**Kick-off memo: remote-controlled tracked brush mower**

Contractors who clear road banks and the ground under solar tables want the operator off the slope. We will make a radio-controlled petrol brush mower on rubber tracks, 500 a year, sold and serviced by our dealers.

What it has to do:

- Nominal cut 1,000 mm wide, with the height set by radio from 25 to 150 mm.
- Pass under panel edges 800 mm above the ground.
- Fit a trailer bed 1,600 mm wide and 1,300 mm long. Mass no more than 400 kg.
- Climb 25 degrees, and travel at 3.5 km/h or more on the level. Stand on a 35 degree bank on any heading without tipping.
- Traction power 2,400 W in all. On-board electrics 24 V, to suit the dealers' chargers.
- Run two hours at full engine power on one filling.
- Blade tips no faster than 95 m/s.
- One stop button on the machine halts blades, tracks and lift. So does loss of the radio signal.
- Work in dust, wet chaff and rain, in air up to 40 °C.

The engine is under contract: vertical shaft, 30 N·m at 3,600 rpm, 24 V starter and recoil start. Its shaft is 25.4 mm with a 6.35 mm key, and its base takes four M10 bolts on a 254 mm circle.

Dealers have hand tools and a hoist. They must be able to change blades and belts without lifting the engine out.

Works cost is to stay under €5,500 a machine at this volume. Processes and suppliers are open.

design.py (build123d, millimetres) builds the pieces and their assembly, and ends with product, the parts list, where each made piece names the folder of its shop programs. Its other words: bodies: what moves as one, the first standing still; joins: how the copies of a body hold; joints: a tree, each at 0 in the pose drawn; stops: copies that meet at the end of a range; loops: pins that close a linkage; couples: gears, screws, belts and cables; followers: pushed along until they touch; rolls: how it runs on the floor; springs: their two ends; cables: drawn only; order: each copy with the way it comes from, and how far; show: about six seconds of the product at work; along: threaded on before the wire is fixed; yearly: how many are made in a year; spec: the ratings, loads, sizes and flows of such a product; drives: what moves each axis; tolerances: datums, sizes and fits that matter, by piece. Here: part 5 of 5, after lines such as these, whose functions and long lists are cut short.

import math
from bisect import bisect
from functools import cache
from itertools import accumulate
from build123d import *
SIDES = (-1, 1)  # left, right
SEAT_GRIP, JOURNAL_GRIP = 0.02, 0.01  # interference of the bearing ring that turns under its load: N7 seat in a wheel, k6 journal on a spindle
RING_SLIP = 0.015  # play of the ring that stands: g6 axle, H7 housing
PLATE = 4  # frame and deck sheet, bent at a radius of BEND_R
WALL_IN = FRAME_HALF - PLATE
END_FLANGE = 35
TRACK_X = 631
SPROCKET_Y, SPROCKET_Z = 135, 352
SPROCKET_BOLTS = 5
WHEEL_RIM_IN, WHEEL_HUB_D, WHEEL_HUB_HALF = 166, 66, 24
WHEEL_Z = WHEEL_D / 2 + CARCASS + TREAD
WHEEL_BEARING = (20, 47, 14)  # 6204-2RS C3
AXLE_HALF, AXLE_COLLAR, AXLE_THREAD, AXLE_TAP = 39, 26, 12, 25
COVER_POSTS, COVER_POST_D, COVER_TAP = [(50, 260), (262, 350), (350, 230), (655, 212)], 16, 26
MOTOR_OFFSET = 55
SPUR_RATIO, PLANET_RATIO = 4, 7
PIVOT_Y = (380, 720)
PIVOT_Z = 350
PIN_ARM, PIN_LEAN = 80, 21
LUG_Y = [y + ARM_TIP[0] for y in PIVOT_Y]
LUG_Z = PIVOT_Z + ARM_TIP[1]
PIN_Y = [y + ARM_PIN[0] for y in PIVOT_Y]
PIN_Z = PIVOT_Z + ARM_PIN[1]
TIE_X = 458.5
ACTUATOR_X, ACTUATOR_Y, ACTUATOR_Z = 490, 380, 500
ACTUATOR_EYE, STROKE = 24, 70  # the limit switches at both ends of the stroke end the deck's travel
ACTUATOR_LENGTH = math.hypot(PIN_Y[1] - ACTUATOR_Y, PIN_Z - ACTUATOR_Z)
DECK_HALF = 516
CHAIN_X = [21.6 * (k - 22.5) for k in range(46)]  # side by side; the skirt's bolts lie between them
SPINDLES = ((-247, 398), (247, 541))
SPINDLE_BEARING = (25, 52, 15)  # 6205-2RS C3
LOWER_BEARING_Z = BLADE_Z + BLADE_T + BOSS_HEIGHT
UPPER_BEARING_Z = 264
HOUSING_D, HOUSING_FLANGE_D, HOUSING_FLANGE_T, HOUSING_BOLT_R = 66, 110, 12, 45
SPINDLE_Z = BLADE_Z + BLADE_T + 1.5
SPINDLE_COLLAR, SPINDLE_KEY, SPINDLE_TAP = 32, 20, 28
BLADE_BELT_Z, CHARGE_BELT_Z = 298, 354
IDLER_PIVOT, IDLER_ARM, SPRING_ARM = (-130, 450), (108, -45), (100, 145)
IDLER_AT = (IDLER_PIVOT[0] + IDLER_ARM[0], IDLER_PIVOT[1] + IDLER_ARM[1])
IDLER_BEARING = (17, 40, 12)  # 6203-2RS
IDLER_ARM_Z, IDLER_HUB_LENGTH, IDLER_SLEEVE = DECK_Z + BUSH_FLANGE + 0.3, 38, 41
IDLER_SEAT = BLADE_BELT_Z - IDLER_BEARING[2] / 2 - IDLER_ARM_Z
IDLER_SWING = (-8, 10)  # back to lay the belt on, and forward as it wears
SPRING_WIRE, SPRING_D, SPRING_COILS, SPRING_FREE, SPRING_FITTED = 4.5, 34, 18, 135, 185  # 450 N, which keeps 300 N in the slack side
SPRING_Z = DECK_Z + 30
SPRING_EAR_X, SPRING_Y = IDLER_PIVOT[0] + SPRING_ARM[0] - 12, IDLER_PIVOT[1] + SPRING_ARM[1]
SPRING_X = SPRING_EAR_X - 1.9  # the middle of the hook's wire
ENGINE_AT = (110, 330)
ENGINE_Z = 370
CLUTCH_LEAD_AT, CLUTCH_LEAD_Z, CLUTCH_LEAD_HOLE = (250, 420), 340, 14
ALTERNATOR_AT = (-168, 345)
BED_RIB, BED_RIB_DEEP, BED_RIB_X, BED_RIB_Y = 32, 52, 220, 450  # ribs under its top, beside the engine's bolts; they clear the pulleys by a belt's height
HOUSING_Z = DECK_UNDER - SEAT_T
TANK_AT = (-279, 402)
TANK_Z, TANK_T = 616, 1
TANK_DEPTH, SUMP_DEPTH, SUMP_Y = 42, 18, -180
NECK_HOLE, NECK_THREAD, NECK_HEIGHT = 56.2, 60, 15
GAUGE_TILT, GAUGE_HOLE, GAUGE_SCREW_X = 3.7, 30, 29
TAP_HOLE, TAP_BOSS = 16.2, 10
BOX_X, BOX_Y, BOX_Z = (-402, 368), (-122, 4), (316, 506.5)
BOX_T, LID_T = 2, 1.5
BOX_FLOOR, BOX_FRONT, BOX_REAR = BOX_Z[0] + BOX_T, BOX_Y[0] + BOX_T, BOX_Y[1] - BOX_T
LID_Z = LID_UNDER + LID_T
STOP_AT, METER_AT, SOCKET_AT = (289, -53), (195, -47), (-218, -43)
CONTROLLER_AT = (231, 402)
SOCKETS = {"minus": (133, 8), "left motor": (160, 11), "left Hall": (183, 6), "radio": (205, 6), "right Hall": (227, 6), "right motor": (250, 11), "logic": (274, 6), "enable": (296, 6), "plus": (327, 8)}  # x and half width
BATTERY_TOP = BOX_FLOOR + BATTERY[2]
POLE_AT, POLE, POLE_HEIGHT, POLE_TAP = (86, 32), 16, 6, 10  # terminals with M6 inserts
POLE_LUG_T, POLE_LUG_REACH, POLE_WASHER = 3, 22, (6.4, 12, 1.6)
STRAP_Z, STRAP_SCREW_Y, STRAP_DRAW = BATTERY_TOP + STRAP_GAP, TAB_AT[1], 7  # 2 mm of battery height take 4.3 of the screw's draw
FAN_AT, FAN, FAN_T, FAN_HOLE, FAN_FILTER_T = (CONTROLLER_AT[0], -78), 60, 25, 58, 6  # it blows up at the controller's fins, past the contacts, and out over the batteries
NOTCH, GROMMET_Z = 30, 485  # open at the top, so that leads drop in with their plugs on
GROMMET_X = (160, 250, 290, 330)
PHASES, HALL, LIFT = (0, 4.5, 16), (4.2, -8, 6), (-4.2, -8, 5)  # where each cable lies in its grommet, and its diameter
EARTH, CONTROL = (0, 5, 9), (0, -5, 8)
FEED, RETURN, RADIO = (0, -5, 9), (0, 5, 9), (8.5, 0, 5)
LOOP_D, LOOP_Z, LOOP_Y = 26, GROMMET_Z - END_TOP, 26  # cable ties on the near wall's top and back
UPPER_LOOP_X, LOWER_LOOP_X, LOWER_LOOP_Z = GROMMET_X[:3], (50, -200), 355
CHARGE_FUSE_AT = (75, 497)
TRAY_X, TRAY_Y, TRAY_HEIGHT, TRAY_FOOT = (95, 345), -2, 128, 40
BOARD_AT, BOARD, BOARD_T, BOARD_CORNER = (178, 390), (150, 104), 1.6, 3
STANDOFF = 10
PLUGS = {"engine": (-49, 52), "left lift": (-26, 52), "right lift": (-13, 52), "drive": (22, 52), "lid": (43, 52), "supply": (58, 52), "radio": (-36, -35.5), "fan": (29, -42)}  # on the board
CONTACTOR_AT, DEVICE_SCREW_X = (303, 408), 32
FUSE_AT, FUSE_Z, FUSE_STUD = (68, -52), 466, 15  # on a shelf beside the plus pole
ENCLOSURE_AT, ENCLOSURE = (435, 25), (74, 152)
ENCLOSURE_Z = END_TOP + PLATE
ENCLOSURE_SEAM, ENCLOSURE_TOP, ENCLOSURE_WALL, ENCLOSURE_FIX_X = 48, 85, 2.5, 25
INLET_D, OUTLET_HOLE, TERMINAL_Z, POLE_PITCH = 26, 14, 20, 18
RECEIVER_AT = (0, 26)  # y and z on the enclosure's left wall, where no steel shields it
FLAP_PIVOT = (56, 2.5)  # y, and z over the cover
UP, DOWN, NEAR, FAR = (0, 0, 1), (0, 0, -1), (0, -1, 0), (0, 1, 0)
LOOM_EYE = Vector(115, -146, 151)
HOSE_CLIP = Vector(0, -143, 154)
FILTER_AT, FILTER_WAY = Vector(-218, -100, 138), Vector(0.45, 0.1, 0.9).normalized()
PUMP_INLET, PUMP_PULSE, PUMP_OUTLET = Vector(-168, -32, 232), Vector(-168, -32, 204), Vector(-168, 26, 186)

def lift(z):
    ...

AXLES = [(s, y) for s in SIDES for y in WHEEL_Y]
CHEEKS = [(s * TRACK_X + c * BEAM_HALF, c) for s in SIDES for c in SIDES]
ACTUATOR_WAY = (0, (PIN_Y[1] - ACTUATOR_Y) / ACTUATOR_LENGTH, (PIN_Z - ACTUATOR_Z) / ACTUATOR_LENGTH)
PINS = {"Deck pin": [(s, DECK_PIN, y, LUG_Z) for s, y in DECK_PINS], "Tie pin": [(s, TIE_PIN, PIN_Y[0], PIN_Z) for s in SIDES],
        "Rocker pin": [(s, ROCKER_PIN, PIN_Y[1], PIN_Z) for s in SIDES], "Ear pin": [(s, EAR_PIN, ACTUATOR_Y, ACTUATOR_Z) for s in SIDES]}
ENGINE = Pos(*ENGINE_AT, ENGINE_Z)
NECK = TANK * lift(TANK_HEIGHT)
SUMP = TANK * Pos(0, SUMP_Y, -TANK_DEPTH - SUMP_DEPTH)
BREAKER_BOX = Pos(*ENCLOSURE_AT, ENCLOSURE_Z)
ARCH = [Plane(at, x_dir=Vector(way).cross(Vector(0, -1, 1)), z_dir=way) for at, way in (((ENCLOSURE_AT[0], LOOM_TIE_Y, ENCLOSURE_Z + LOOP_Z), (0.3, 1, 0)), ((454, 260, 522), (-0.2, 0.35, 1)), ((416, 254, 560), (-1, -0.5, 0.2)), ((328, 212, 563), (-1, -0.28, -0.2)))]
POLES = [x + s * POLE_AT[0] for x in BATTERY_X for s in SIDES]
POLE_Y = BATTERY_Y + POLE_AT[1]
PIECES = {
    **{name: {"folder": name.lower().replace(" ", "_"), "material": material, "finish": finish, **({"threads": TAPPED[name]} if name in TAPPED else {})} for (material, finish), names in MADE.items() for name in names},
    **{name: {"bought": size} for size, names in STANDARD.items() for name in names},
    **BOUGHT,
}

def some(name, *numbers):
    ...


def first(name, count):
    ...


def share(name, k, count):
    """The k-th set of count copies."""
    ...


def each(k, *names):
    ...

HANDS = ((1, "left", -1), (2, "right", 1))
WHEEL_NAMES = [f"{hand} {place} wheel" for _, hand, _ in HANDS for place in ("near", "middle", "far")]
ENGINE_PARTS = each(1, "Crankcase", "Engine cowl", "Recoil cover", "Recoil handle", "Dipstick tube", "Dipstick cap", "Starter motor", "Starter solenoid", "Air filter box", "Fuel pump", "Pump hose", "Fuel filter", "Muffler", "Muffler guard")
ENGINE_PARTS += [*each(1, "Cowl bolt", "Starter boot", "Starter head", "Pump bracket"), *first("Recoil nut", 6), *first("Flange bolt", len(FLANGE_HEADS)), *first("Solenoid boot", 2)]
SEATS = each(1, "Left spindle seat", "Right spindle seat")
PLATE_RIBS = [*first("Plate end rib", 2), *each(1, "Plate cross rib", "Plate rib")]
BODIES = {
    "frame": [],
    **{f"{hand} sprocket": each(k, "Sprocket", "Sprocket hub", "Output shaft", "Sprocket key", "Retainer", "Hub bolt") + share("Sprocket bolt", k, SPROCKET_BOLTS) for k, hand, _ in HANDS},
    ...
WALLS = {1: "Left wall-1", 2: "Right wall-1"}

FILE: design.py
WELDS = [  # MIG fillets
    *((wall, part) for k, wall in WALLS.items() for part in share("Wall post", k, 2) + each(k, "Sill tube", "Rim tube", "Gearbox plate", "Bracket pad")),
    *((upright_tube, part) for k in WALLS for upright_tube, end in zip(share("Wall post", k, 2), ("Near wall-1", "Far wall-1")) for part in (end, f"Sill tube-{k}")),
    *(("Near wall plate-1", part) for part in ("Near wall-1", *some("Wall post", 1, 3))),
    *((f"Rim tube-{k}", part) for k in WALLS for part in (f"Wall post-{2 * k}", *each(k, "Actuator shelf", "Actuator gusset"))),
    *((other, bracket) for k in WALLS for plate, bracket in zip(each(k, "Gearbox plate", "Bracket pad"), share("Beam bracket", k, 2)) for other in (plate, f"Track beam-{k}")),
    *((f"Track beam-{k}", lug) for k in WALLS for lug in share("Tension lug", k, 2)),
    *((wall, part) for k, wall in WALLS.items() for part in share("Pivot boss", k, 2) + share("Buffer seat", k, 2) + each(k, "Actuator gusset", "Sprocket shield") + share("Cover post", k, len(COVER_POSTS))),
    *((f"Skirt strip-{k}", part) for k in WALLS for part in share("Skirt chain", k, len(CHAIN_X))),
    *((base, part) for k in WALLS for base in each(k, "Actuator shelf", "Actuator gusset") for part in share("Actuator ear", k, 2)),
    *(("Box shell-1", part) for part in ("Box back-1", "Lid ledge-1", "Lid ledge-2", "Lid tab-1", *first("Strap lug", 2))), ("Box back-1", "Near wall-1"),
    *((f"Crank hub-{2 * k - 1}", plate) for k in WALLS for plate in each(k, "Lift arm", "Tie lever")),
    *((shaft, plate) for k in WALLS for shaft in (f"Crank hub-{2 * k}", "Cross tube-1") for plate in each(k, "Bell crank", "Rocker lever")),
    *((f"Deck side-{k}", part) for k in WALLS for part in ["Deck top-1", *each(k, "Skid", "Deck lug", "Float lug", "Foot bar arm"), *first("Deck rib", 3)]),
    *(("Deck top-1", part) for part in SEATS + first("Deck stringer", 2) + first("Deck rib", 3)),
    *((f"Deck stringer-{k}", part) for k in WALLS for part in [SEATS[k - 1], *first("Deck rib", 3)]),
    *((seat, "Deck rib-2") for seat in SEATS), (SEATS[1], "Deck rib-3"),
    *(("Foot bar-1", arm) for arm in first("Foot bar arm", 2)),
    *(("Engine plate-1", part) for part in PLATE_RIBS), *(("Plate cross rib-1", part) for part in first("Plate end rib", 2) + ["Plate rib-1"]),
    *(("Idler arm-1", part) for part in each(1, "Idler hub", "Idler stud", "Spring ear")),
    ("Engine plate-1", "Draw lug-1"), ("Engine plate-1", "Clutch stop-1"), ("Deck top-1", "Draw lug-2"),
    *((f"Tank hoop-{k}", part) for k in WALLS for part in share("Hoop foot", k, 2) + share("Hoop bush", k, 2)),
]
PRESSED = [
    *((f"Track wheel-{k}", ring) for k in range(1, 7) for ring in share("Wheel bearing outer ring", k, 2)),
    *((f"Spindle-{k}", ring) for k in WALLS for ring in share("Spindle bearing inner ring", k, 2)),
    *(("Idler hub-1", bush) for bush in some("Crank bush", 9, 10)),
    *((f"Crank hub-{k}", bush) for k in range(1, 5) for bush in share("Crank bush", k, 2)),
    *(("Deck top-1", nut) for nut in first("Clinch nut M6", 14)), *(("Foot bar-1", plug) for plug in first("Bar plug", 2)),
    ("Battery clamp-1", "Clinch nut M5-1"), *(("Battery stop-1", nut) for nut in some("Clinch nut M4", 3, 4)),
    *(("Tray-1", part) for part in some("Clinch nut M5", 2, 3) + first("Clinch nut M4", 2) + first("Standoff", 6)),
]
SNAPPED = [
    *zip([f"{name}-{k + 1}" for name, places in PINS.items() for k in range(len(places))], first("Pin clip", 10)),
    *(("Near wall-1", tie) for tie in first("Cable tie", 3)), *(("Near wall plate-1", tie) for tie in some("Cable tie", 4, 5)), ("Loom bracket-1", "Cable tie-6"),
    ("Engine plate-1", "Plate grommet-1"), ("Plate rib-1", "Rib grommet-1"), ("Enclosure base-1", "Enclosure grommet-1"), ("Lid-1", "Battery meter-1"),
]
JOINS = [*([*pair, "weld"] for pair in WELDS), *([*pair, "press"] for pair in PRESSED), *([*pair, "snap"] for pair in SNAPPED),
         ["Enclosure base-1", "Main breaker switch-1", "snap"], ["Battery clamp-1", "Battery pad-1", "glue"], ["Box back-1", "Charge fuse-1", "glue"],
         ["Lid-1", "Lid gasket-1", "glue"], ["Box back-1", "Air filter mat-1", "glue"], *([*each(k, "Battery strap", "Strap pad"), "glue"] for k in WALLS),
         *([f"Battery-{k}", boot, "clamp"] for k in WALLS for boot in share("Pole boot", k, 2)), *(["Main fuse-1", boot, "clamp"] for boot in first("Fuse boot", 2)),
         ["Enclosure base-1", "Radio receiver-1", "glue"]]  # the receiver sits on double-sided foam tape


# ---------------------------------------------------------------- Axes

ACROSS = [1, 0, 0]
EYE_TO_PIVOT = math.hypot(PIVOT_Y[1] - ACTUATOR_Y, PIVOT_Z - ACTUATOR_Z)
RAISED, LOWERED = (math.degrees(math.acos((EYE_TO_PIVOT**2 + PIN_ARM**2 - n**2) / (2 * EYE_TO_PIVOT * PIN_ARM))) for n in (ACTUATOR_LENGTH, ACTUATOR_LENGTH - STROKE))
SWING = math.floor(10 * (RAISED - LOWERED)) / 10


def hinge(name, on, at, axis=ACROSS, moves=None, **more):
    return {"name": name, "type": "hinge", "on": on, "moves": moves or name, "at": list(at), "axis": list(axis), **more}


JOINTS = [
    *(hinge(f"{hand} sprocket", "frame", (s * TRACK_X, SPROCKET_Y, SPROCKET_Z)) for _, hand, s in HANDS),
    *(hinge(f"{hand} {part}", "frame", (s * (WALL_IN - back), SPROCKET_Y, SPROCKET_Z + MOTOR_OFFSET)) for _, hand, s in HANDS for part, back in (("carrier", 52), ("rotor", 150))),
    *(hinge(name, "frame", (s * TRACK_X, y, WHEEL_Z)) for name, (s, y) in zip(WHEEL_NAMES, AXLES)),
    hinge("deck lift", "frame", (0, PIVOT_Y[1], PIVOT_Z), moves="rocker", range=[0, SWING]),
    hinge("deck", "rocker", (0, LUG_Y[1], LUG_Z), lifts_off=True),
    *(hinge(f"{hand} crank", "frame", (s * ACTUATOR_X, PIVOT_Y[0], PIVOT_Z)) for _, hand, s in HANDS),
    *(hinge(f"{hand} tie rod", "rocker", (s * TIE_X, PIN_Y[1], PIN_Z)) for _, hand, s in HANDS),
    *(hinge(f"{hand} actuator", "frame", (s * ACTUATOR_X, ACTUATOR_Y, ACTUATOR_Z)) for _, hand, s in HANDS),
    *({"name": f"{hand} ram", "type": "slide", "on": f"{hand} actuator", "moves": f"{hand} ram", "at": [s * ACTUATOR_X, PIN_Y[1], PIN_Z], "axis": list(ACTUATOR_WAY), "range": [-STROKE, 0]} for _, hand, s in HANDS),
    hinge("crankshaft", "deck", (*ENGINE_AT, ENGINE_Z), DOWN),
    *(hinge(f"{hand} blade", "deck", (*SPINDLES[k - 1], UPPER_BEARING_Z), DOWN) for k, hand, _ in HANDS),
    hinge("idler arm", "deck", (*IDLER_PIVOT, BLADE_BELT_Z), UP, range=list(IDLER_SWING)),
    hinge("belt idler", "idler arm", (*IDLER_AT, BLADE_BELT_Z), DOWN),
    hinge("alternator", "deck", (*ALTERNATOR_AT, ENGINE_Z), DOWN),
    {"name": "stop button", "type": "slide", "on": "frame", "moves": "stop button", "at": [*STOP_AT, LID_Z], "axis": list(DOWN), "range": [0, 4], "holds_by": ["Stop switch-1", "Emergency stop button-1"]},
    hinge("breaker flap", "frame", (BREAKER_BOX * Pos(0, FLAP_PIVOT[0], ENCLOSURE_TOP + FLAP_PIVOT[1])).position, (-1, 0, 0), range=[0, 100], holds_by="hand"),
]
STOPS = [{"joint": "idler arm", "at": end, "between": ["Idler arm-1", "Idler stop screw-1"]} for end in IDLER_SWING]
SPRINGS = [{"copy": "Idler spring-1", "from": ["deck", [SPRING_X - SPRING_FITTED, SPRING_Y, SPRING_Z]], "to": ["idler arm", [SPRING_X, SPRING_Y, SPRING_Z]]}]
LOOPS = [
    *({"between": ["deck", f"{hand} crank"], "at": [s * DECK_HALF, LUG_Y[0], LUG_Z], "axis": ACROSS} for _, hand, s in HANDS),
    *({"between": [f"{hand} tie rod", f"{hand} crank"], "at": [s * TIE_X, PIN_Y[0], PIN_Z], "axis": ACROSS} for _, hand, s in HANDS),
    *({"between": [f"{hand} ram", "rocker"], "at": [s * ACTUATOR_X, PIN_Y[1], PIN_Z], "axis": ACROSS} for _, hand, s in HANDS),
]
COUPLES = [
    *({"follows": f"{hand} carrier", "drive": f"{hand} sprocket", "ratio": -SPUR_RATIO, "between": each(k, "Planet carrier", "Output shaft"), "unit": True} for k, hand, _ in HANDS),
    *({"follows": f"{hand} rotor", "drive": f"{hand} carrier", "ratio": PLANET_RATIO, "between": each(k, "Motor rotor", "Planet carrier"), "unit": True} for k, hand, _ in HANDS),
    *({"follows": WHEEL_NAMES[w - 1], "drive": f"{hand} sprocket", "between": [f"Track wheel-{w}", f"Sprocket-{k}"], "belt": f"Track-{k}"} for k, hand, _ in HANDS for w in range(3 * k - 2, 3 * k + 1)),
    *({"follows": f"{hand} blade", "drive": "crankshaft", "between": [f"Spindle pulley-{k}", "Clutch pulley-1"], "belt": "Blade belt-1"} for k, hand, _ in HANDS),
    {"follows": "belt idler", "drive": "crankshaft", "between": ["Idler pulley-1", "Clutch pulley-1"], "belt": "Blade belt-1", "crossed": True},
    {"follows": "alternator", "drive": "crankshaft", "between": ["Alternator rotor-1", "Charge pulley-1"], "belt": "Charge belt-1"},
]
DRIVES = [
    *({"joint": f"{hand} sprocket", "by": each(k, "Motor stator", "Motor rotor"), "rated": 96, "peak": 150, "speed": 640, "brake": True} for k, hand, _ in HANDS),
    # Two actuators, wired in parallel, push on one rocker: 2 x 4000 N (4800 N stalled) at 6 mm/s, on a lever of 51 to 79 mm. Only the right one is named, and the brake is their self-locking screws
    {"joint": "deck lift", "by": each(2, "Actuator case", "Actuator rod"), "rated": 400, "peak": 480, "speed": 4.5, "brake": True},
    {"joint": "crankshaft", "by": ["Crankcase-1", "Crankshaft-1"], "rated": 30, "peak": 32, "speed": 21600},
]


# ---------------------------------------------------------------- Order of assembly

def put(copies, way=None, travel=None, **more):
    return {"put": [copies] if isinstance(copies, str) else copies, **({"from": list(way), "travel": travel} if way else {}), **more}


def group(name, *steps):
    return {"group": name, "steps": list(steps)}


def out(s):
    return (s, 0, 0)


def frame_steps():
    """Everything that is welded before the frame is coated."""
    for k, hand, s in HANDS:
        yield group(f"{hand} wall", put(WALLS[k]), *(put(copies, out(-s), 40) for copies in (share("Wall post", k, 2), each(k, "Sill tube", "Rim tube"), share("Pivot boss", k, 2))), put(each(k, "Gearbox plate", "Bracket pad"), out(s), 20),
                    put(share("Buffer seat", k, 2), DOWN, 20), put(share("Cover post", k, len(COVER_POSTS)) + each(k, "Sprocket shield"), out(s), 20))
    yield put("Near wall-1")
    yield put("Near wall plate-1", FAR, 20)
    yield put("@left wall", out(-1), 60)
    yield put("Far wall-1", out(1), 60)
    yield put("@right wall", out(1), 60)
    for k, hand, s in HANDS:
        yield put(f"Actuator shelf-{k}", out(-s), 100)
        yield put(f"Actuator gusset-{k}", UP, 100)
        yield put(share("Actuator ear", k, 2), UP, 100)
        yield put(share("Beam bracket", k, 2), out(s), 40)
        yield group(f"{hand} beam", put(f"Track beam-{k}"), put(f"Tension lug-{2 * k - 1}", out(-1), 30), put(f"Tension lug-{2 * k}", out(1), 30))
        yield put(f"@{hand} beam", DOWN, 60)
    yield group("box", put("Box shell-1"), put(first("Lid ledge", 2) + first("Strap lug", 2) + ["Lid tab-1"], UP, 30), put("Box back-1", FAR, 30))
    yield put("@box", NEAR, 60)


def running_gear_steps():
    yield put(first("Deck buffer", 4), DOWN, 20)
    for w, (s, _) in enumerate(AXLES, 1):
        rings = lambda n: each(n, "Wheel bearing inner ring", "Wheel bearing outer ring")
        yield group(f"wheel {w}", put(f"Track wheel-{w}"), put(rings(2 * w - 1), out(s), 40), put(f"Wheel axle-{w}", out(-s), 90), put(rings(2 * w), out(-s), 50),
                    *(put(copy, out(way), 30) for n, way in ((2 * w - 1, s), (2 * w, -s)) for copy in each(n, "Axle shim", "Axle spacer")))
        yield put(f"@wheel {w}", DOWN, 200)
    for n, (_, c) in enumerate(CHEEKS, 1):
        yield put(share("Axle washer", n, 2) + [f"Tension block-{n}"], out(c), 30)
        yield put(share("Axle bolt", n, 2) + [f"Tension axle bolt-{n}"], out(c), 45)
        yield group(f"jack {n}", put(f"Jack screw-{n}"), put(f"Jack nut-{n}", FAR, 70))
        yield put(f"@jack {n}", NEAR, 60)
    for k, _, s in HANDS:
        inside = each(k, "Gear case", "Output shaft", "Output bearing", "Output tail bearing", "Output lip seal", "Planet carrier", "Motor housing", "Motor stator", "Motor rotor", "Hall encoder", "Motor brake") + share("Motor bearing", k, 2)
        yield put(inside, path=[[-s * 125, 0, 0], [0, 0, 250]])
        yield put(share("Gearbox bolt", k, 4), out(s), 30)
        yield put(f"Sprocket key-{k}", UP, 20)
        for copies in (each(k, "Sprocket hub"), each(k, "Sprocket"), share("Sprocket bolt", k, SPROCKET_BOLTS), each(k, "Retainer"), each(k, "Hub bolt")):
            yield put(copies, out(s), 70)
        yield put(f"Track-{k}", in_place="wound")  # an endless band, levered over the wheels with the far axle slid in
        yield from (put(copies, out(s), 40) for copies in (each(k, "Sprocket cover"), share("Cover bolt", k, len(COVER_POSTS))))


def bushed(hub, s):
    return put(f"Crank bush-{2 * hub - 1}", out(-s), 25), put(f"Crank bush-{2 * hub}", out(s), 25), put(f"Pivot sleeve-{hub}", out(s), 70), put(f"Pivot shim-{2 * hub - 1}", out(-s), 10), put(f"Pivot shim-{2 * hub}", out(s), 10)


def crank_steps():
    yield group("rocker", put("Cross tube-1"), *(put(copy, out(s), 70) for k, _, s in HANDS for copy in (f"Rocker lever-{k}", f"Crank hub-{2 * k}", f"Bell crank-{k}")), *(step for k, _, s in HANDS for step in bushed(2 * k, s)))
    yield put("@rocker", path=[[0, -40, 0], [0, 0, 200]])
    for k, hand, s in HANDS:
        yield group(f"{hand} crank", put(f"Crank hub-{2 * k - 1}"), put(f"Tie lever-{k}", out(-s), 20), put(f"Lift arm-{k}", out(s), 20), *bushed(2 * k - 1, s))
        yield put(f"@{hand} crank", DOWN, 300)
        yield put(share("Pivot bolt", k, 2), out(s), 120)
        yield put(share("Pivot washer", k, 2), out(-s), 40)
        yield put(share("Pivot nut", k, 2), out(-s), 30)


def deck_steps():
    yield put("Deck top-1")
    yield from (put(copies, DOWN, 80) for copies in (SEATS, first("Deck stringer", 2), first("Deck rib", 3)))
    for k, _, s in HANDS:
        yield put(f"Deck side-{k}", out(s), 40)
        yield put(each(k, "Float lug", "Deck lug", "Foot bar arm"), out(s), 20)
        yield put(f"Skid-{k}", DOWN, 30)
    yield put("Foot bar-1", out(1), 1060)
    yield from (put(f"Bar plug-{k}", out(s), 20) for k, _, s in HANDS)
    yield put("Draw lug-2", UP, 20)
    yield put(first("Clinch nut M6", 6), UP, 10)
    yield put(first("Clinch nut M6", 14)[6:], DOWN, 10)
    for k, way, back in ((1, NEAR, FAR), (2, FAR, NEAR)):
        yield group(f"chain strip {k}", put(f"Skirt strip-{k}"), put(share("Skirt chain", k, len(CHAIN_X)), way, 30))
        yield from (put(copies, way, 30) for copies in (each(k, "Skirt"), f"@chain strip {k}", share("Skirt bolt", k, 5)))
        yield put(share("Skirt nut", k, 5), back, 20)
    for k, hand, _ in HANDS:
        rings = lambda n: each(n, "Spindle bearing inner ring", "Spindle bearing outer ring")
        yield group(f"{hand} spindle", put(f"Spindle housing-{k}"), put(rings(2 * k), UP, 30), put(f"Spindle-{k}", DOWN, 120), put(rings(2 * k - 1), DOWN, 60), put(share("Spindle key", k, 2), FAR if k == 1 else out(-1), 15))
        yield put(f"@{hand} spindle", DOWN, 150)
        yield from (put(copies, UP, 50) for copies in (share("Housing bolt", k, 4), f"Spindle pulley-{k}", f"Retainer-{k + 2}", f"Hub bolt-{k + 2}"))
    yield group("eye bolt", put("Eye bolt-1"), put("Eye bolt nut-1", out(-1), 100))
    yield put("@eye bolt", path=[[100, 0, 0], [0, 0, 80]])
    yield put("Eye bolt nut-2", out(-1), 100)
    yield group("idler arm", put("Idler arm-1"), put(each(1, "Idler hub", "Idler stud", "Spring ear"), UP, 20), put("Crank bush-9", DOWN, 25), put("Crank bush-10", UP, 25), put("Idler sleeve-1", UP, 50),
                *(put(copies, UP, 30) for copies in (each(1, "Idler pulley", "Idler bearing inner ring"), "Idler washer-1", "Idler bolt-1")))
    yield from (put(copy, UP, 90) for copy in ("Idler stop screw-1", "@idler arm", "Pivot washer-5", "Idler pivot bolt-1"))
    yield from (put(copy, DOWN, 50) for copy in ("Idler stop nut-1", "Pivot washer-6", "Pivot nut-5"))
    yield put("Idler spring-1", UP, 60)  # hooked on slack, and drawn up from the left once the belt is on
    yield group("power pack", put("Engine plate-1"), put("Draw lug-1", UP, 20), *(put(copies, DOWN, 100) for copies in ("Clutch stop-1", first("Plate end rib", 2), "Plate cross rib-1", "Plate rib-1")),
                put("Plate grommet-1", UP, 15), put("Rib grommet-1", out(1), 15), put(ENGINE_PARTS + ["Crankshaft-1"], UP, 100),
                put(first("Engine bolt", 4), DOWN, 90), put("Charge pulley-1", DOWN, 90), put(each(1, "Alternator case", "Alternator rotor", "Alternator boot"), path=[[0, 0, 40], [-40, 0, 0], [0, 0, 300]]),
                put(first("Alternator bolt", 2), UP, 40), put(first("Alternator washer", 2), DOWN, 30), put(first("Alternator nut", 2), DOWN, 30), put("Draw bolt-1", out(-1), 120),
                put("Charge belt-1", in_place="wound"),  # an endless belt, laid on before the clutch with the alternator slid in
                put(each(1, "Clutch field", "Clutch pulley"), DOWN, 90), put("Crankshaft bolt-1", DOWN, 90))
    yield put("@power pack", UP, 150)
    yield put(first("Plate bolt", 6), DOWN, 30)
    yield put(first("Plate nut", 6), UP, 20)
    yield put("Blade belt-1", in_place="wound")  # an endless belt, led under the clutch through the hatch with the idler slack
    for k, _, s in HANDS:
        yield put(f"Belt cover-{k}", UP, 100)
        yield from (put(share(name, n, 4), way, 30) for n, way in ((k + 2, out(s)), (k, UP)) for name in ("Guard washer", "Guard screw"))
    yield from (put(copies, DOWN, 40) for copies in ("Hatch cover-1", first("Deck screw", 6), first("Blade boss", 2), first("Blade", 2), first("Blade bolt", 4), first("Blade washer", 2), first("Blade centre bolt", 2)))


def linkage_steps():
    for k, hand, s in HANDS:
        washers = [some("Deck washer", 6 * k - 5 + n, 6 * k - 2 + n) for n in range(3)]
        yield put(washers[0], NEAR, 40)
        yield put(share("Deck pin", k, 2), out(-s), 30)
        yield from (put(pair, path=[[s * 12, 0, 0], [0, 60, 8], [-s * 50, 0, 0], [0, 0, 200]]) for pair in washers[1:])
        yield put(share("Pin clip", k, 2), NEAR, 20)
        yield group(f"{hand} tie rod", put(f"Tie rod-{k}"), *(put(f"{name}-{2 * k - n}", way, 40) for name in ("Tie rod nut", "Rod end") for n, way in ((1, NEAR), (0, FAR))))
        yield put(f"@{hand} tie rod", path=[[-s * 30, 0, 0], [0, -40, 0], [0, 0, 300]])
        yield put(f"Tie pin-{k}", path=[[-s * 40, 0, 0], [0, 0, 300]])
        yield put(each(k, "Actuator case", "Actuator motor", "Actuator rod"), path=[[0, -40, 0], [0, 0, 150]], turn={"at": [0, PIN_Y[1], PIN_Z], "axis": ACROSS, "angle": -15})
        yield from (put(pin, out(-s), 80) for pin in each(k, "Rocker pin", "Ear pin"))
        yield put(some("Pin clip", 4 + k, 6 + k, 8 + k), UP, 20)


def electric_steps():
    yield put(first("Motor grommet", 2) + each(1, "Engine grommet", "Breaker grommet"), UP, 45)
    yield from (put(copies, way, travel) for copies, way, travel in (("Box fan-1", UP, 200), ("Fan filter-1", DOWN, 20), (first("Fan screw", 4), DOWN, 50), (first("Fan nut", 4), UP, 20)))
    yield put(first("Cable tie", 3), UP, 15)
    yield put(some("Cable tie", 4, 5), FAR, 15)
    yield put("Battery-1", path=[[25, 0, 0], [0, 0, 220]])
    yield put("Battery-2", UP, 220)
    yield put("Air filter mat-1", UP, 30)
    for k in WALLS:
        yield group(f"strap {k}", put(f"Battery strap-{k}"), put(f"Strap pad-{k}", DOWN, 10))
        yield put(f"@strap {k}", path=[[0, -8, 1.2], [0, 0, 40]], turn={"at": [0, BOX_REAR + BOX_T / 2, STRAP_Z + PLATE / 2], "axis": ACROSS, "angle": -8})
    yield put(first("Strap screw", 2), UP, 30)
    yield group("battery clamp", put("Battery clamp-1"), put("Clinch nut M5-1", FAR, 10), put("Battery pad-1", FAR, 50))
    yield put("@battery clamp", UP, 130)
    yield group("battery stop", put("Battery stop-1"), put(some("Clinch nut M4", 3, 4), DOWN, 10), put(["Main fuse-1", *first("Fuse boot", 2)], UP, 20), put(some("Device screw", 3, 4), UP, 20))
    yield put("@battery stop", path=[[2, 0, 0], [0, 0, 150]])
    yield put("Charge fuse-1", UP, 30)
    yield put("Motor controller-1", path=[[-12, 0, 0], [0, 0, 170]])
    yield from (put(copies, NEAR, 20) for copies in (first("Box washer", 6), first("Box screw", 5) + ["Battery stop screw-1"]))
    yield from (put(copy, path=[[0, 12, 0], [0, 0, 90]]) for copy in ("Box washer-7", "Battery stop nut-1"))
    yield group("tray", put("Tray-1"), put(some("Clinch nut M5", 2, 3), UP, 10), put(first("Clinch nut M4", 2) + first("Standoff", 6), FAR, 15), put(each(1, "Relay board", "Main contactor"), NEAR, 40),
                put(first("Board screw", 6) + first("Device screw", 2), NEAR, 50))
    yield put("@tray", path=[[0, 0, 6], [0, -4, 0], [0, 0, 200]])
    yield put(some("Box screw", 6, 7), DOWN, 20)
    yield from (put(copies, UP, 30) for copies in (first("Pole lug", 2) + ["Battery link-1"], first("Pole washer", 4), first("Pole screw", 4), first("Pole boot", 4)))
    yield group("lid", put("Lid-1"), put("Lid gasket-1", DOWN, 20), put(each(1, "Stop switch", "Emergency stop button"), UP, 50), put("Stop switch nut-1", DOWN, 50), put(each(1, "Battery meter", "Charging socket"), UP, 25),
                put(first("Socket screw", 2), UP, 15), put(first("Socket nut", 2), DOWN, 15))
    yield put(first("Enclosure nut", 2), FAR, 30)
    yield from (put(copies, UP, 100) for copies in ("@lid", first("Lid screw", 5), "Loom bracket-1", "Cable tie-6", "Enclosure base-1", first("Enclosure screw", 2)))
    yield put("Enclosure grommet-1", FAR, 15)
    yield from (put(copies, UP, 100) for copies in ("Radio receiver-1", each(1, "Main breaker switch", "Breaker link"), each(1, "Enclosure cover", "Enclosure flap"), first("Cover screw", 4)))


def tank_steps():
    for k, hand, _ in HANDS:
        yield group(f"{hand} hoop", put(f"Tank hoop-{k}"), put(share("Hoop foot", k, 2), DOWN, 20), put(share("Hoop bush", k, 2), UP, 40))
        yield put(f"@{hand} hoop", UP, 100)
    yield put(some("Foot nut", 1, 2, 5, 6), FAR, 30)
    yield put(some("Foot nut", 3, 4, 7, 8), NEAR, 45)
    yield put(first("Foot bolt", 8), UP, 30)
    slant = (0, -math.sin(math.radians(GAUGE_TILT)), math.cos(math.radians(GAUGE_TILT)))
    yield group("tank", put(each(1, "Tank top", "Tank bottom", "Filler neck", "Tap boss") + first("Gauge boss", 2) + first("Tank mount", 4)),
                put("Fuel tap-1", DOWN, 20), put("Fuel gauge-1", slant, 50), put(first("Gauge screw", 2), slant, 20), put("Fuel cap-1", UP, 20))
    yield put("@tank", UP, 150)
    yield put(first("Tank washer", 4), UP, 10)
    yield put(first("Tank bolt", 4), UP, 50)
    yield put(first("Tank nut", 4), DOWN, 20)


ORDER = [*frame_steps(), *crank_steps(), *running_gear_steps(), group("deck", *deck_steps()), put("@deck", DOWN, 700), *linkage_steps(), *electric_steps(), *tank_steps(), put(first("Loom tie", 2), in_place="tied")]


# ---------------------------------------------------------------- Cables and hoses

def lead(d, finish, frame=(), deck=(), **others):
    """A cable through points (x, y, z, direction), first on the frame and then on what moves."""
    legs = {"frame": frame, **{name.replace("_", " "): points for name, points in others.items()}, "deck": deck}
    return {"d": d, "finish": finish, "through": [[on, list(p[:3]), list(Vector(p[3]).normalized())] for on, points in legs.items() for p in points]}


LEFT, RIGHT = out(-1), out(1)
PLUS, MINUS, SLEEVED = "red rubber", "black rubber", "#b9a58a plastic"
POLE_Z, OVER_STRAPS = BATTERY_TOP + POLE_HEIGHT + POLE_LUG_T / 2, STRAP_Z + PLATE + 5.5
POLE_X, BREAKER_Y, BREAKER_Z = [ENCLOSURE_AT[0] + s * POLE_PITCH / 2 for s in SIDES], ENCLOSURE_AT[1] - 35, ENCLOSURE_Z + TERMINAL_Z
MOTOR_PLUG_X, MOTOR_PLUG_Z = WALL_IN - 200, SPROCKET_Z + MOTOR_OFFSET - 61
STUD_Z = FUSE_Z + 27


def socket(name, way=UP):
    return (SOCKETS[name][0], BOX_FRONT + 24, CONTROLLER_AT[1] + 56, way)


def plug(name, way=UP):
    return (BOARD_AT[0] + PLUGS[name][0], TRAY_Y - STANDOFF - BOARD_T - 6, BOARD_AT[1] + PLUGS[name][1], way)


def outlet(k, cable):
    return [(GROMMET_X[k] + cable[0], y, GROMMET_Z + cable[1], FAR) for y in (BOX_REAR - 3, BOX_Y[1] + 3)]


def tied(k, cable):
    """Through a grommet and the tie that stands behind it."""
    return *outlet(k, cable), (GROMMET_X[k] + cable[0], LOOP_Y + 3, GROMMET_Z + cable[1], FAR)


def leftward(cable):
    """Out of the box, down the near wall and through both ties on its back."""
    u, v, _ = cable
    return *tied(0, cable), (154 + u, 86 + v, 434, (-0.25, 0, -1)), (120 + u, 72 + v, 376 - u, (-1, -0.35, -0.85)), *((x, PLATE + END_FLANGE + LOOP_Z + v, LOWER_LOOP_Z - u, LEFT) for x in LOWER_LOOP_X)


def actuator_lead(s, *start):
    """Over the gearmotor and the gusset to the actuator's gear head."""
    points = [(425, 135, 463, 0, 1, 0), (436, 210, 440, 0.4, 1, -0.2), (468, 254, 444, 0.6, 1, 0.4), (486, 290, 478, 0.3, 0.5, 1), (495, 326, 520, 0, 1, 0.4)]
    return lead(LIFT[2], MINUS, [*start, *((s * x, y, z, (s * u, v, w)) for x, y, z, u, v, w in points)], **{"left_actuator" if s < 0 else "right_actuator": [(s * (ACTUATOR_X + 4), 404, 522, ACTUATOR_WAY)]})


def breaker_loop(cable, x, way):
    """From the last grommet round the corner of the box, and in a loop up into the enclosure; x parts the cables."""
    beside, z, _ = cable
    points = [*outlet(3, cable), (361 + (x + beside) / 2, 38 + (x - beside) / 2, GROMMET_Z + z, RIGHT), (390 + x, 4, GROMMET_Z + z, NEAR), (390 + x, -23, 466 + z, (0.1, -0.3, -1)),
              (392 + x, -50, 447 + z - beside, NEAR), (415 + x + beside / 2, -82 + 1.5 * beside, 468 + z - beside, (1, 0, 0.9)), (438 + x, -50, BREAKER_Z + z, FAR)]
    return points if way > 0 else [(*p[:3], tuple(-v for v in p[3])) for p in points[::-1]]


def arch(u, v):
    """The points of one cable in the engine's loom: at the frame's tie, and then those that rise with the deck."""
    points = [(*place.from_local_coords((u, v, 0)), tuple(place.z_dir)) for place in ARCH]
    return points[0], points[1:]


(CHARGE_TIE, CHARGE_ARCH), (EARTH_TIE, EARTH_ARCH), (CONTROL_TIE, CONTROL_ARCH) = arch(0, -5.3), arch(-4.6, 2.7), arch(4.6, 2.7)
BATTERY_CABLES = [
    lead(9, MINUS, [(POLES[0], POLE_Y - POLE_LUG_REACH + 7, POLE_Z, NEAR), (POLES[0], -54, POLE_Z + 1, NEAR), (-335, -94, OVER_STRAPS, RIGHT), (-50, -94, OVER_STRAPS, RIGHT), (60, -100, 499, RIGHT), (97, -99, 494, RIGHT), socket("minus", DOWN)]),
    lead(9, PLUS, [(POLES[3] + POLE_LUG_REACH - 7, POLE_Y, POLE_Z, RIGHT), (FUSE_AT[0] - 3.5, FUSE_AT[1] + FUSE_STUD + 3, STUD_Z, (1, -0.85, 0))]),
    lead(9, SLEEVED, [(FUSE_AT[0] + 4.5, FUSE_AT[1] - FUSE_STUD, STUD_Z, RIGHT), (106, -62, 458, DOWN), (106, -54, 372, DOWN), (146, -41, 330, RIGHT), (300, -41, 330, RIGHT), (356, -54, 388, UP), (354, -52, 438, UP),
                      *breaker_loop(FEED, 3, 1), (POLE_X[1], BREAKER_Y, BREAKER_Z, FAR)]),
    lead(9, SLEEVED, [(POLE_X[0], BREAKER_Y, BREAKER_Z, NEAR), *breaker_loop(RETURN, -5, -1), (CONTACTOR_AT[0] - 14, -38, CONTACTOR_AT[1] + 29, (-0.3, 0, -1))]),
    lead(9, PLUS, [(CONTACTOR_AT[0] + 14, -38, CONTACTOR_AT[1] + 29, UP), (319, -38, 460, UP), (323, -67, 489, NEAR), socket("plus", DOWN)]),
]
MOTOR_CABLES = [
    lead(PHASES[2], MINUS, [socket("left motor", (0, 0.6, 1)), (160, -44, 489.5, FAR), *leftward(PHASES), (-MOTOR_PLUG_X, 141, MOTOR_PLUG_Z, LEFT)]),
    lead(HALL[2], MINUS, [socket("left Hall"), (178, -72, 480, (-0.3, 1, 0)), *leftward(HALL), (-MOTOR_PLUG_X, 126, MOTOR_PLUG_Z - 3, LEFT)]),
    lead(PHASES[2], MINUS, [socket("right motor", (0, 0.6, 1)), (250, -44, 489.5, FAR), *tied(1, PHASES), (247, 86, 452, (-0.1, 0.5, -1)), (252, 114, 392, (0.35, 0.45, -1)), (312, 141, MOTOR_PLUG_Z - 1, RIGHT), (MOTOR_PLUG_X, 141, MOTOR_PLUG_Z, RIGHT)]),
    lead(HALL[2], MINUS, [socket("right Hall"), (232, -72, 480, (0.3, 1, 0)), *tied(1, HALL), (252, 74, 447, (0, 0.5, -1)), (254, 101, 388, (0.3, 0.45, -1)), (308, 127, MOTOR_PLUG_Z, RIGHT), (MOTOR_PLUG_X, 127, MOTOR_PLUG_Z, RIGHT)]),
]
LIFT_CABLES = [
    actuator_lead(-1, plug("left lift", (0, -0.3, 1)), (153, -23, 460, (0, 0.15, 1)), *leftward(LIFT), (-330, 54, 400, (-1, 0.2, 0.9)), (-400, 70, 458, (-0.6, 0.6, 0.4))),
    actuator_lead(1, plug("right lift"), (188, -24, 464, (1, -0.2, 0.3)), (224, -24, 475, (1, 0.1, 0.2)), *tied(1, LIFT), (250, 54, 450, (0.4, 0.1, -1)), (300, 56, 420, RIGHT), (400, 70, 452, (0.8, 0.5, 0.3))),
]
DECK_CABLES = [
    lead(9, SLEEVED, [*((ENCLOSURE_AT[0], ENCLOSURE_AT[1] + y, BREAKER_Z, FAR) for y in (48, 80)), CHARGE_TIE],
         [*CHARGE_ARCH, (*(ENGINE.position + LOOM_EYE), (-1, -0.1, -0.25)), (140, 177, 511, LEFT), (40, 177, 516, (-1, 0.1, 0.2)), (-46, 198, 528, (-1, 0.9, 0)), (-88, 256, 504, (-1, 0.6, -0.7)), (-141, 268, 466, (-1, 0, -0.6))]),
    lead(EARTH[2], MINUS, [socket("minus", (0.5, 1, 0.4)), (190, -60, 464, (1, 0.1, 0)), (252, -52, 474, (1, 0.4, 0.4)), *tied(2, EARTH), (334, 104, 486, (1, 0.8, 0)), (404, 150, 484, (1, 0.9, 0)), EARTH_TIE],
         [*EARTH_ARCH, (284, 208, 520, (-0.25, 0.15, -1)), (276, 222, 450, (-0.15, 0.25, -1)), (258, 254, 396, (-0.7, 0.5, -0.6)), (216, 268, 383, LEFT)]),
    lead(CONTROL[2], SLEEVED, [plug("engine"), (160, -36, 470, (1, -0.3, 0)), (258, -34, 470, (1, 0.1, 0.1)), *tied(2, CONTROL), (340, 98, 478, (1, 0.8, 0)), (410, 143, 479, (1, 0.9, 0.1)), CONTROL_TIE],
         [*CONTROL_ARCH, (268, 202, 528, (-0.7, -0.15, -0.8)), (238, 200, 474, (-0.5, 0, -1)), (216, 207, 428, DOWN)]),
    lead(9, MINUS, deck=[(-100, 330, 390, RIGHT), (28, 326, 398, RIGHT)]),
    lead(7, SLEEVED, deck=[(-2, 214, 523, (0.5, -1, 0)), (40, 180, 508, (1, -0.2, -0.3)), (140, 178, 503, RIGHT), (228, 186, 508, (1, 0.15, 0)), (276, 198, 476, (0.4, 0.3, -1)), (284, 232, 444, (-0.2, 1, -0.5)), (270, 264, 436, (-0.4, 1, 0))]),
    lead(7, PLUS, deck=[(-148, 268, 469, UP), (-100, 274, 518, (1, -0.2, 0.3)), (-26, 218, 523, (1, -0.8, 0))]),
    lead(3, PLUS, deck=[(198, 202, 421, (-1, -0.4, 0)), (120, 192, 424, LEFT), (20, 200, 436, (-1, 0.3, 0.2)), (-14, 216, 462, UP)]),
    lead(3, PLUS, deck=[(198, 202, 413, (-1, -0.4, 0)), (100, 190, 414, LEFT), (-120, 224, 430, (-1, 0.1, 0.2)), (-172, 240, 456, (-1, 0.7, 0.3)), (-188, 269, 461, FAR)]),
    lead(4, MINUS, deck=[(226, 205, 414, RIGHT), (256, 222, 390, (0.2, 1, -0.8)), (256, 262, 377, FAR), (252, 380, 388, FAR), (*CLUTCH_LEAD_AT, ENGINE_Z, DOWN), *((x, CLUTCH_LEAD_AT[1], CLUTCH_LEAD_Z, LEFT) for x in (BED_RIB_X + 7, BED_RIB_X - 7)), (140, 434, 336, LEFT), (ENGINE_AT[0], ENGINE_AT[1] + 78, 332, NEAR)]),
]

SIGNAL_CABLES = [
    lead(5, MINUS, [plug("lid"), (222, -36, 460, NEAR), (222, -53, 440, DOWN), (222, -53, 385, DOWN), (238, -53, 368, RIGHT), (254, -53, 385, UP), (254, -56, 444, UP), (STOP_AT[0] - 9, STOP_AT[1] - 3, 468, RIGHT)]),
    lead(4, MINUS, [(STOP_AT[0] + 9, STOP_AT[1] - 3, 470, RIGHT), (313, -60, 452, DOWN), (313, -62, 385, DOWN), (327, -64, 371, RIGHT), (341, -66, 385, UP), (341, -68, 470, UP), (320, -86, 499, (-1, -0.6, 0)), socket("enable", DOWN)]),
    lead(4, MINUS, [plug("drive"), (220, -12, 460, RIGHT), (250, -14, 452, (1, -0.2, -0.6)), (CONTACTOR_AT[0] - 24, -24, CONTACTOR_AT[1] + 12, (1, 0, -0.8))]),
    lead(5, PLUS, [plug("drive"), (222, -20, 464, RIGHT), (296, -22, 456, (1, -0.2, -0.4)), (CONTACTOR_AT[0] + 14, -33.5, CONTACTOR_AT[1] + 26, (0.4, -0.6, -1))]),
    lead(4, MINUS, [plug("drive"), (198, -66, 490, (1, -0.7, 0.2)), (267, -90, 495, (0.4, -0.3, -1)), socket("logic", DOWN)]),
    lead(5, PLUS, [plug("supply"), (258, -25, 459, (1, -0.3, 0)), (CONTACTOR_AT[0] - 18.5, -38, CONTACTOR_AT[1] + 26, (1, -0.3, -1))]),
    lead(5, MINUS, [plug("supply"), (200, -47, 459, (-0.1, -1, -0.5)), (174, -84, 461, (-1, -0.4, 0.2)), socket("minus", (-0.7, -1, -0.5))]),
    lead(RADIO[2], MINUS, [(ENCLOSURE_AT[0] - 28, ENCLOSURE_AT[1] + RECEIVER_AT[0] - 30, ENCLOSURE_Z + RECEIVER_AT[1], NEAR), *breaker_loop(RADIO, -12, -1),
                           (312, -26, 502, (-1, -0.2, 0.1)), (246, -34, 502, (-1, -0.4, 0)), (222, -76, 490, (-0.5, -1, -0.6)), socket("radio", DOWN)]),
    lead(4, MINUS, [socket("radio"), (194, -72, 474, (-0.6, 1, 0)), (170, -46, 446, (-0.6, 0.1, -1)), (146, -46, 390, DOWN), plug("radio", FAR)]),
    lead(3, MINUS, [(FAN_AT[0] + 14, FAN_AT[1] + FAN / 2, BOX_FLOOR + FAN_T - 4, (-0.3, 1, 0.5)), (226, -41, 348, LEFT), plug("fan", FAR)]),
    lead(3, MINUS, [(*METER_AT, LID_Z - 18, DOWN), (188, -48, 400, DOWN), (199, -48, 386, RIGHT), (210, -46, 400, UP), (212, -46, 444, UP), (217, -32, 457, FAR), plug("lid", DOWN)]),
    lead(4, PLUS, [(POLES[3] + POLE_LUG_REACH - 7, POLE_Y + 2, POLE_Z, RIGHT), (CHARGE_FUSE_AT[0] - 19, BOX_REAR - 6, CHARGE_FUSE_AT[1], RIGHT)]),
    lead(4, PLUS, [(CHARGE_FUSE_AT[0] + 19, BOX_REAR - 6, CHARGE_FUSE_AT[1], RIGHT), (124, -42, 502, NEAR), (82, -82, 504, LEFT), (-300, -82, 504, LEFT), (-314, -68, 504, FAR), (-300, -54, 504, RIGHT), (SOCKET_AT[0], SOCKET_AT[1] - 11, 504, RIGHT)]),
    lead(4, MINUS, [(POLES[0] + 2, POLE_Y - POLE_LUG_REACH + 7, POLE_Z, NEAR), (-358, -58, 500, RIGHT), (-322, -30, 503, (1, 0.5, 0)), (-270, -22, 503, RIGHT), (SOCKET_AT[0] - 5, SOCKET_AT[1] + 10, 504, (1, -0.5, 0))]),
]
FUEL_HOSES = [  # tap to filter, in a loop that takes the deck's whole lift; pump to carburettor; and the pump's pulse line from the oil filler
    lead(11, MINUS, [(TANK_AT[0] + 32, TANK_AT[1] + SUMP_Y, TANK_Z - TANK_DEPTH - SUMP_DEPTH - TAP_BOSS - 24, RIGHT), (-200, 176, 524, (0, -1, 0.1))],
         [(-194, 126, 528, (0.15, -1, 0)), (-150, 88, 520, (1, 0, -0.35)), (-118, 128, 494, (-0.1, 1, -0.6)), (-132, 190, 462, (0, 1, -0.05)), (*(ENGINE.position + FILTER_AT - FILTER_WAY * 26), (0.45, 0.45, 0.9))]),
    lead(11, MINUS, deck=[(*(ENGINE.position + PUMP_OUTLET), (0, 0.5, -1)), (-58, 420, 510, (0, 1, -0.2)), (-58, 500, 504, FAR)]),
    lead(11, MINUS, deck=[(*(ENGINE.position + PUMP_PULSE), (0, -1, -0.4)), (-46, 230, 546, (0.5, -1, -0.3)), (24, 190, 528, (1, -0.2, -0.1)), (*(ENGINE.position + HOSE_CLIP), RIGHT), (186, 194, 512, (1, 0.25, -0.2)), (236, 222, 504, (1, 0.7, 0))]),
]
CABLES = BATTERY_CABLES + MOTOR_CABLES + LIFT_CABLES + DECK_CABLES + SIGNAL_CABLES + FUEL_HOSES


# ---------------------------------------------------------------- Fits; seats and journals are drawn at the middle of their bands

def fits(face, d, band, *levels):
    """A datum face, and the round faces of one diameter that are held to a band."""
    return {"general": "ISO 2768-mK", "datums": [face, [d / 2, 0, levels[0]]], "features": [{"at": [d / 2, 0, z], "size": band, "ra": 1.6} for z in levels]}


WHEEL_FIT_Z = [s * (WHEEL_HUB_HALF - WHEEL_BEARING[2] / 2) for s in SIDES]
SPINDLE_FIT_Z = [z + SPINDLE_BEARING[2] / 2 for z in (LOWER_BEARING_Z, UPPER_BEARING_Z)]
TOLERANCES = {
    "Track wheel": fits([WHEEL_HUB_D / 2 - 3, 0, WHEEL_HUB_HALF], WHEEL_BEARING[1] - SEAT_GRIP, "JS7", *WHEEL_FIT_Z),
    "Wheel axle": fits([AXLE_COLLAR / 2 - 1, 0, WHEEL_HUB_HALF - WHEEL_BEARING[2]], WHEEL_BEARING[0] - RING_SLIP, "js6", *WHEEL_FIT_Z),
    "Spindle housing": fits([HOUSING_BOLT_R, 0, 0], SPINDLE_BEARING[1] + RING_SLIP, "JS7", *(z - HOUSING_Z for z in SPINDLE_FIT_Z)),
    "Spindle": fits([SPINDLE_COLLAR / 2 - 1, 0, UPPER_BEARING_Z - SPINDLE_Z], SPINDLE_BEARING[0] + JOURNAL_GRIP, "js6", *(z - SPINDLE_Z for z in SPINDLE_FIT_Z)),
    "Idler stud": fits([IDLER_BEARING[0] / 2 + 2, 0, IDLER_SEAT], IDLER_BEARING[0] - RING_SLIP, "js6", BLADE_BELT_Z - IDLER_ARM_Z),
}

# Supply rails
#   24 V battery rail, 150 A: two 12 V 40 Ah batteries, in series by the braided link > main fuse > breaker's right pole > link > its left pole > contactor's input, by BATTERY_CABLES (25 mm2); minus goes to the controller's stud
#   28 V charge, 80 A: alternator > breaker's link, by the first of DECK_CABLES (25 mm2); it also feeds the starter, 60 A for seconds. The open breaker parts it from both battery and board
#   Its return: alternator > strap > crankcase > controller's minus stud, by the fourth and second of DECK_CABLES (25 mm2)
#   24 V drive rail, 2 x 50 A rated, 2 x 80 A for seconds: contactor > motor controller, by the last of BATTERY_CABLES; on a steep climb the batteries give what the alternator can't
#   Its precharge: stop rail > 330 ohm > J7 > contactor's output; the board closes the contactor once that has risen, and refuses to start if it stays high with the contactor off
#   24 V board rail, 7 A: contactor's input > relay board J5 and its 10 A fuse F1, and back to the minus stud, by SIGNAL_CABLES
#   24 V lift rail, 7 A and 30 A at a start: contactor's output > J7 > self-resetting 10 A breaker F2, so that the stop button cuts it even if a relay has welded
#   24 V stop rail, 2.7 A: board rail > 5 A fuse F3 > battery meter and emergency stop's first contact (J6) > all relay coils, the contactor's coil, the controller's logic and brake supply (J7), and the box's fan (J8)
#   It leaves the box only for the alternator's regulator (J1), through a self-resetting 0.5 A fuse F4 and a diode: nothing in the engine's loom can feed it or burn it
#   5 V, 0.5 A: the board's converter > its microcontroller and the radio receiver (J4)
#   Charging socket, 10 A: to the battery poles by the last three of SIGNAL_CABLES, with a 15 A fuse beside the plus pole
# Loads and inputs
#   Left and right track motors, 1200 W each: a bridge of the controller each, by the 16 mm MOTOR_CABLES (3 x 10 mm2)
#   Their Hall encoders (5 V) and spring brakes (24 V, 0.8 A): the controller's Hall inputs and brake outputs, by the 6 mm MOTOR_CABLES
#   Controller fan: inside the controller; the box's fan, 3 W, runs whenever the alternator can charge, and keeps the box within 12 K of the air outside at 100 W of losses
#   Both lift actuators, 3 A each, in parallel: 30 A relays K4 and K5 as a reversing bridge with a suppressor on each side (J2, J3), by LIFT_CABLES; their limit switches are inside
#   Blade clutch, 2.1 A: relay K1; starter solenoid, 1.5 A: relay K2; ignition earth: relay K3; regulator, 0.1 A; all at J1, by the third of DECK_CABLES and its branches
#   Radio receiver: one of SIGNAL_CABLES takes its channels to the controller's radio plug; three of them and the 5 V loop on from there to J4
#   Emergency stop: its first contact opens the stop rail, so the contactor and clutch drop out, drives and lift are dead, the brakes lose their supply and close, and the ignition is earthed; opening the breaker does the same
#   Its second contact opens the controller's enable input, by the second of SIGNAL_CABLES
#   The leads of stop button, meter and socket have loops, so that the lid can be laid aside
product = {
    "name": "Remote-controlled tracked brush mower",
    "yearly": 500,
    "pieces": PIECES,
    "bodies": BODIES,
    "joins": JOINS,
    "joints": JOINTS,
    "stops": STOPS,
    "springs": SPRINGS,
    "followers": [{"joint": "idler arm", "between": ["Idler pulley-1", "Blade belt-1"], "toward": 1}],
    "loops": LOOPS,
    "couples": COUPLES,
    "drives": DRIVES,
    "rolls": {"along": [0, 1, 0], "wheels": [[f"{hand} middle wheel", f"Track wheel-{3 * k - 1}"] for k, hand, _ in HANDS], "driven_by": "left middle wheel"},
    "cables": CABLES,
    "order": ORDER,
    "tolerances": TOLERANCES,
    "show": [
        {"move": {"crankshaft": 1440, "deck lift": SWING}, "seconds": 1.5},
        {"move": {"crankshaft": 3600, "left sprocket": -360, "right sprocket": -360}, "seconds": 2, "steady": True},
        {"move": {"crankshaft": 5040, "deck lift": 0}, "seconds": 1.5},
        {"move": {"left sprocket": 0, "right sprocket": 0}, "seconds": 1.5},
    ],
    "spec": {
        "grams": 315000,
        "volts": 24,
        "watts": 2400,  # both track motors; the engine drives the blades
        "use": "vehicle, outdoor",
        "rpm": 3600,
        "hot": {"Muffler-1": 400},
        "loads": [*({"joint": f"{hand} sprocket", "newton_metres": 150} for _, hand, _ in HANDS), *({"joint": f"{hand} blade", "newton_metres": 35} for _, hand, _ in HANDS)],  # either blade may take the engine's whole torque
        "flows": [{"of": "petrol", "bar": 0.01, "in": list((NECK * lift(NECK_HEIGHT / 2)).position), "out": list((SUMP * Pos(30, 0, -TAP_BOSS - 24)).position), "bore": 4}],
    },
}
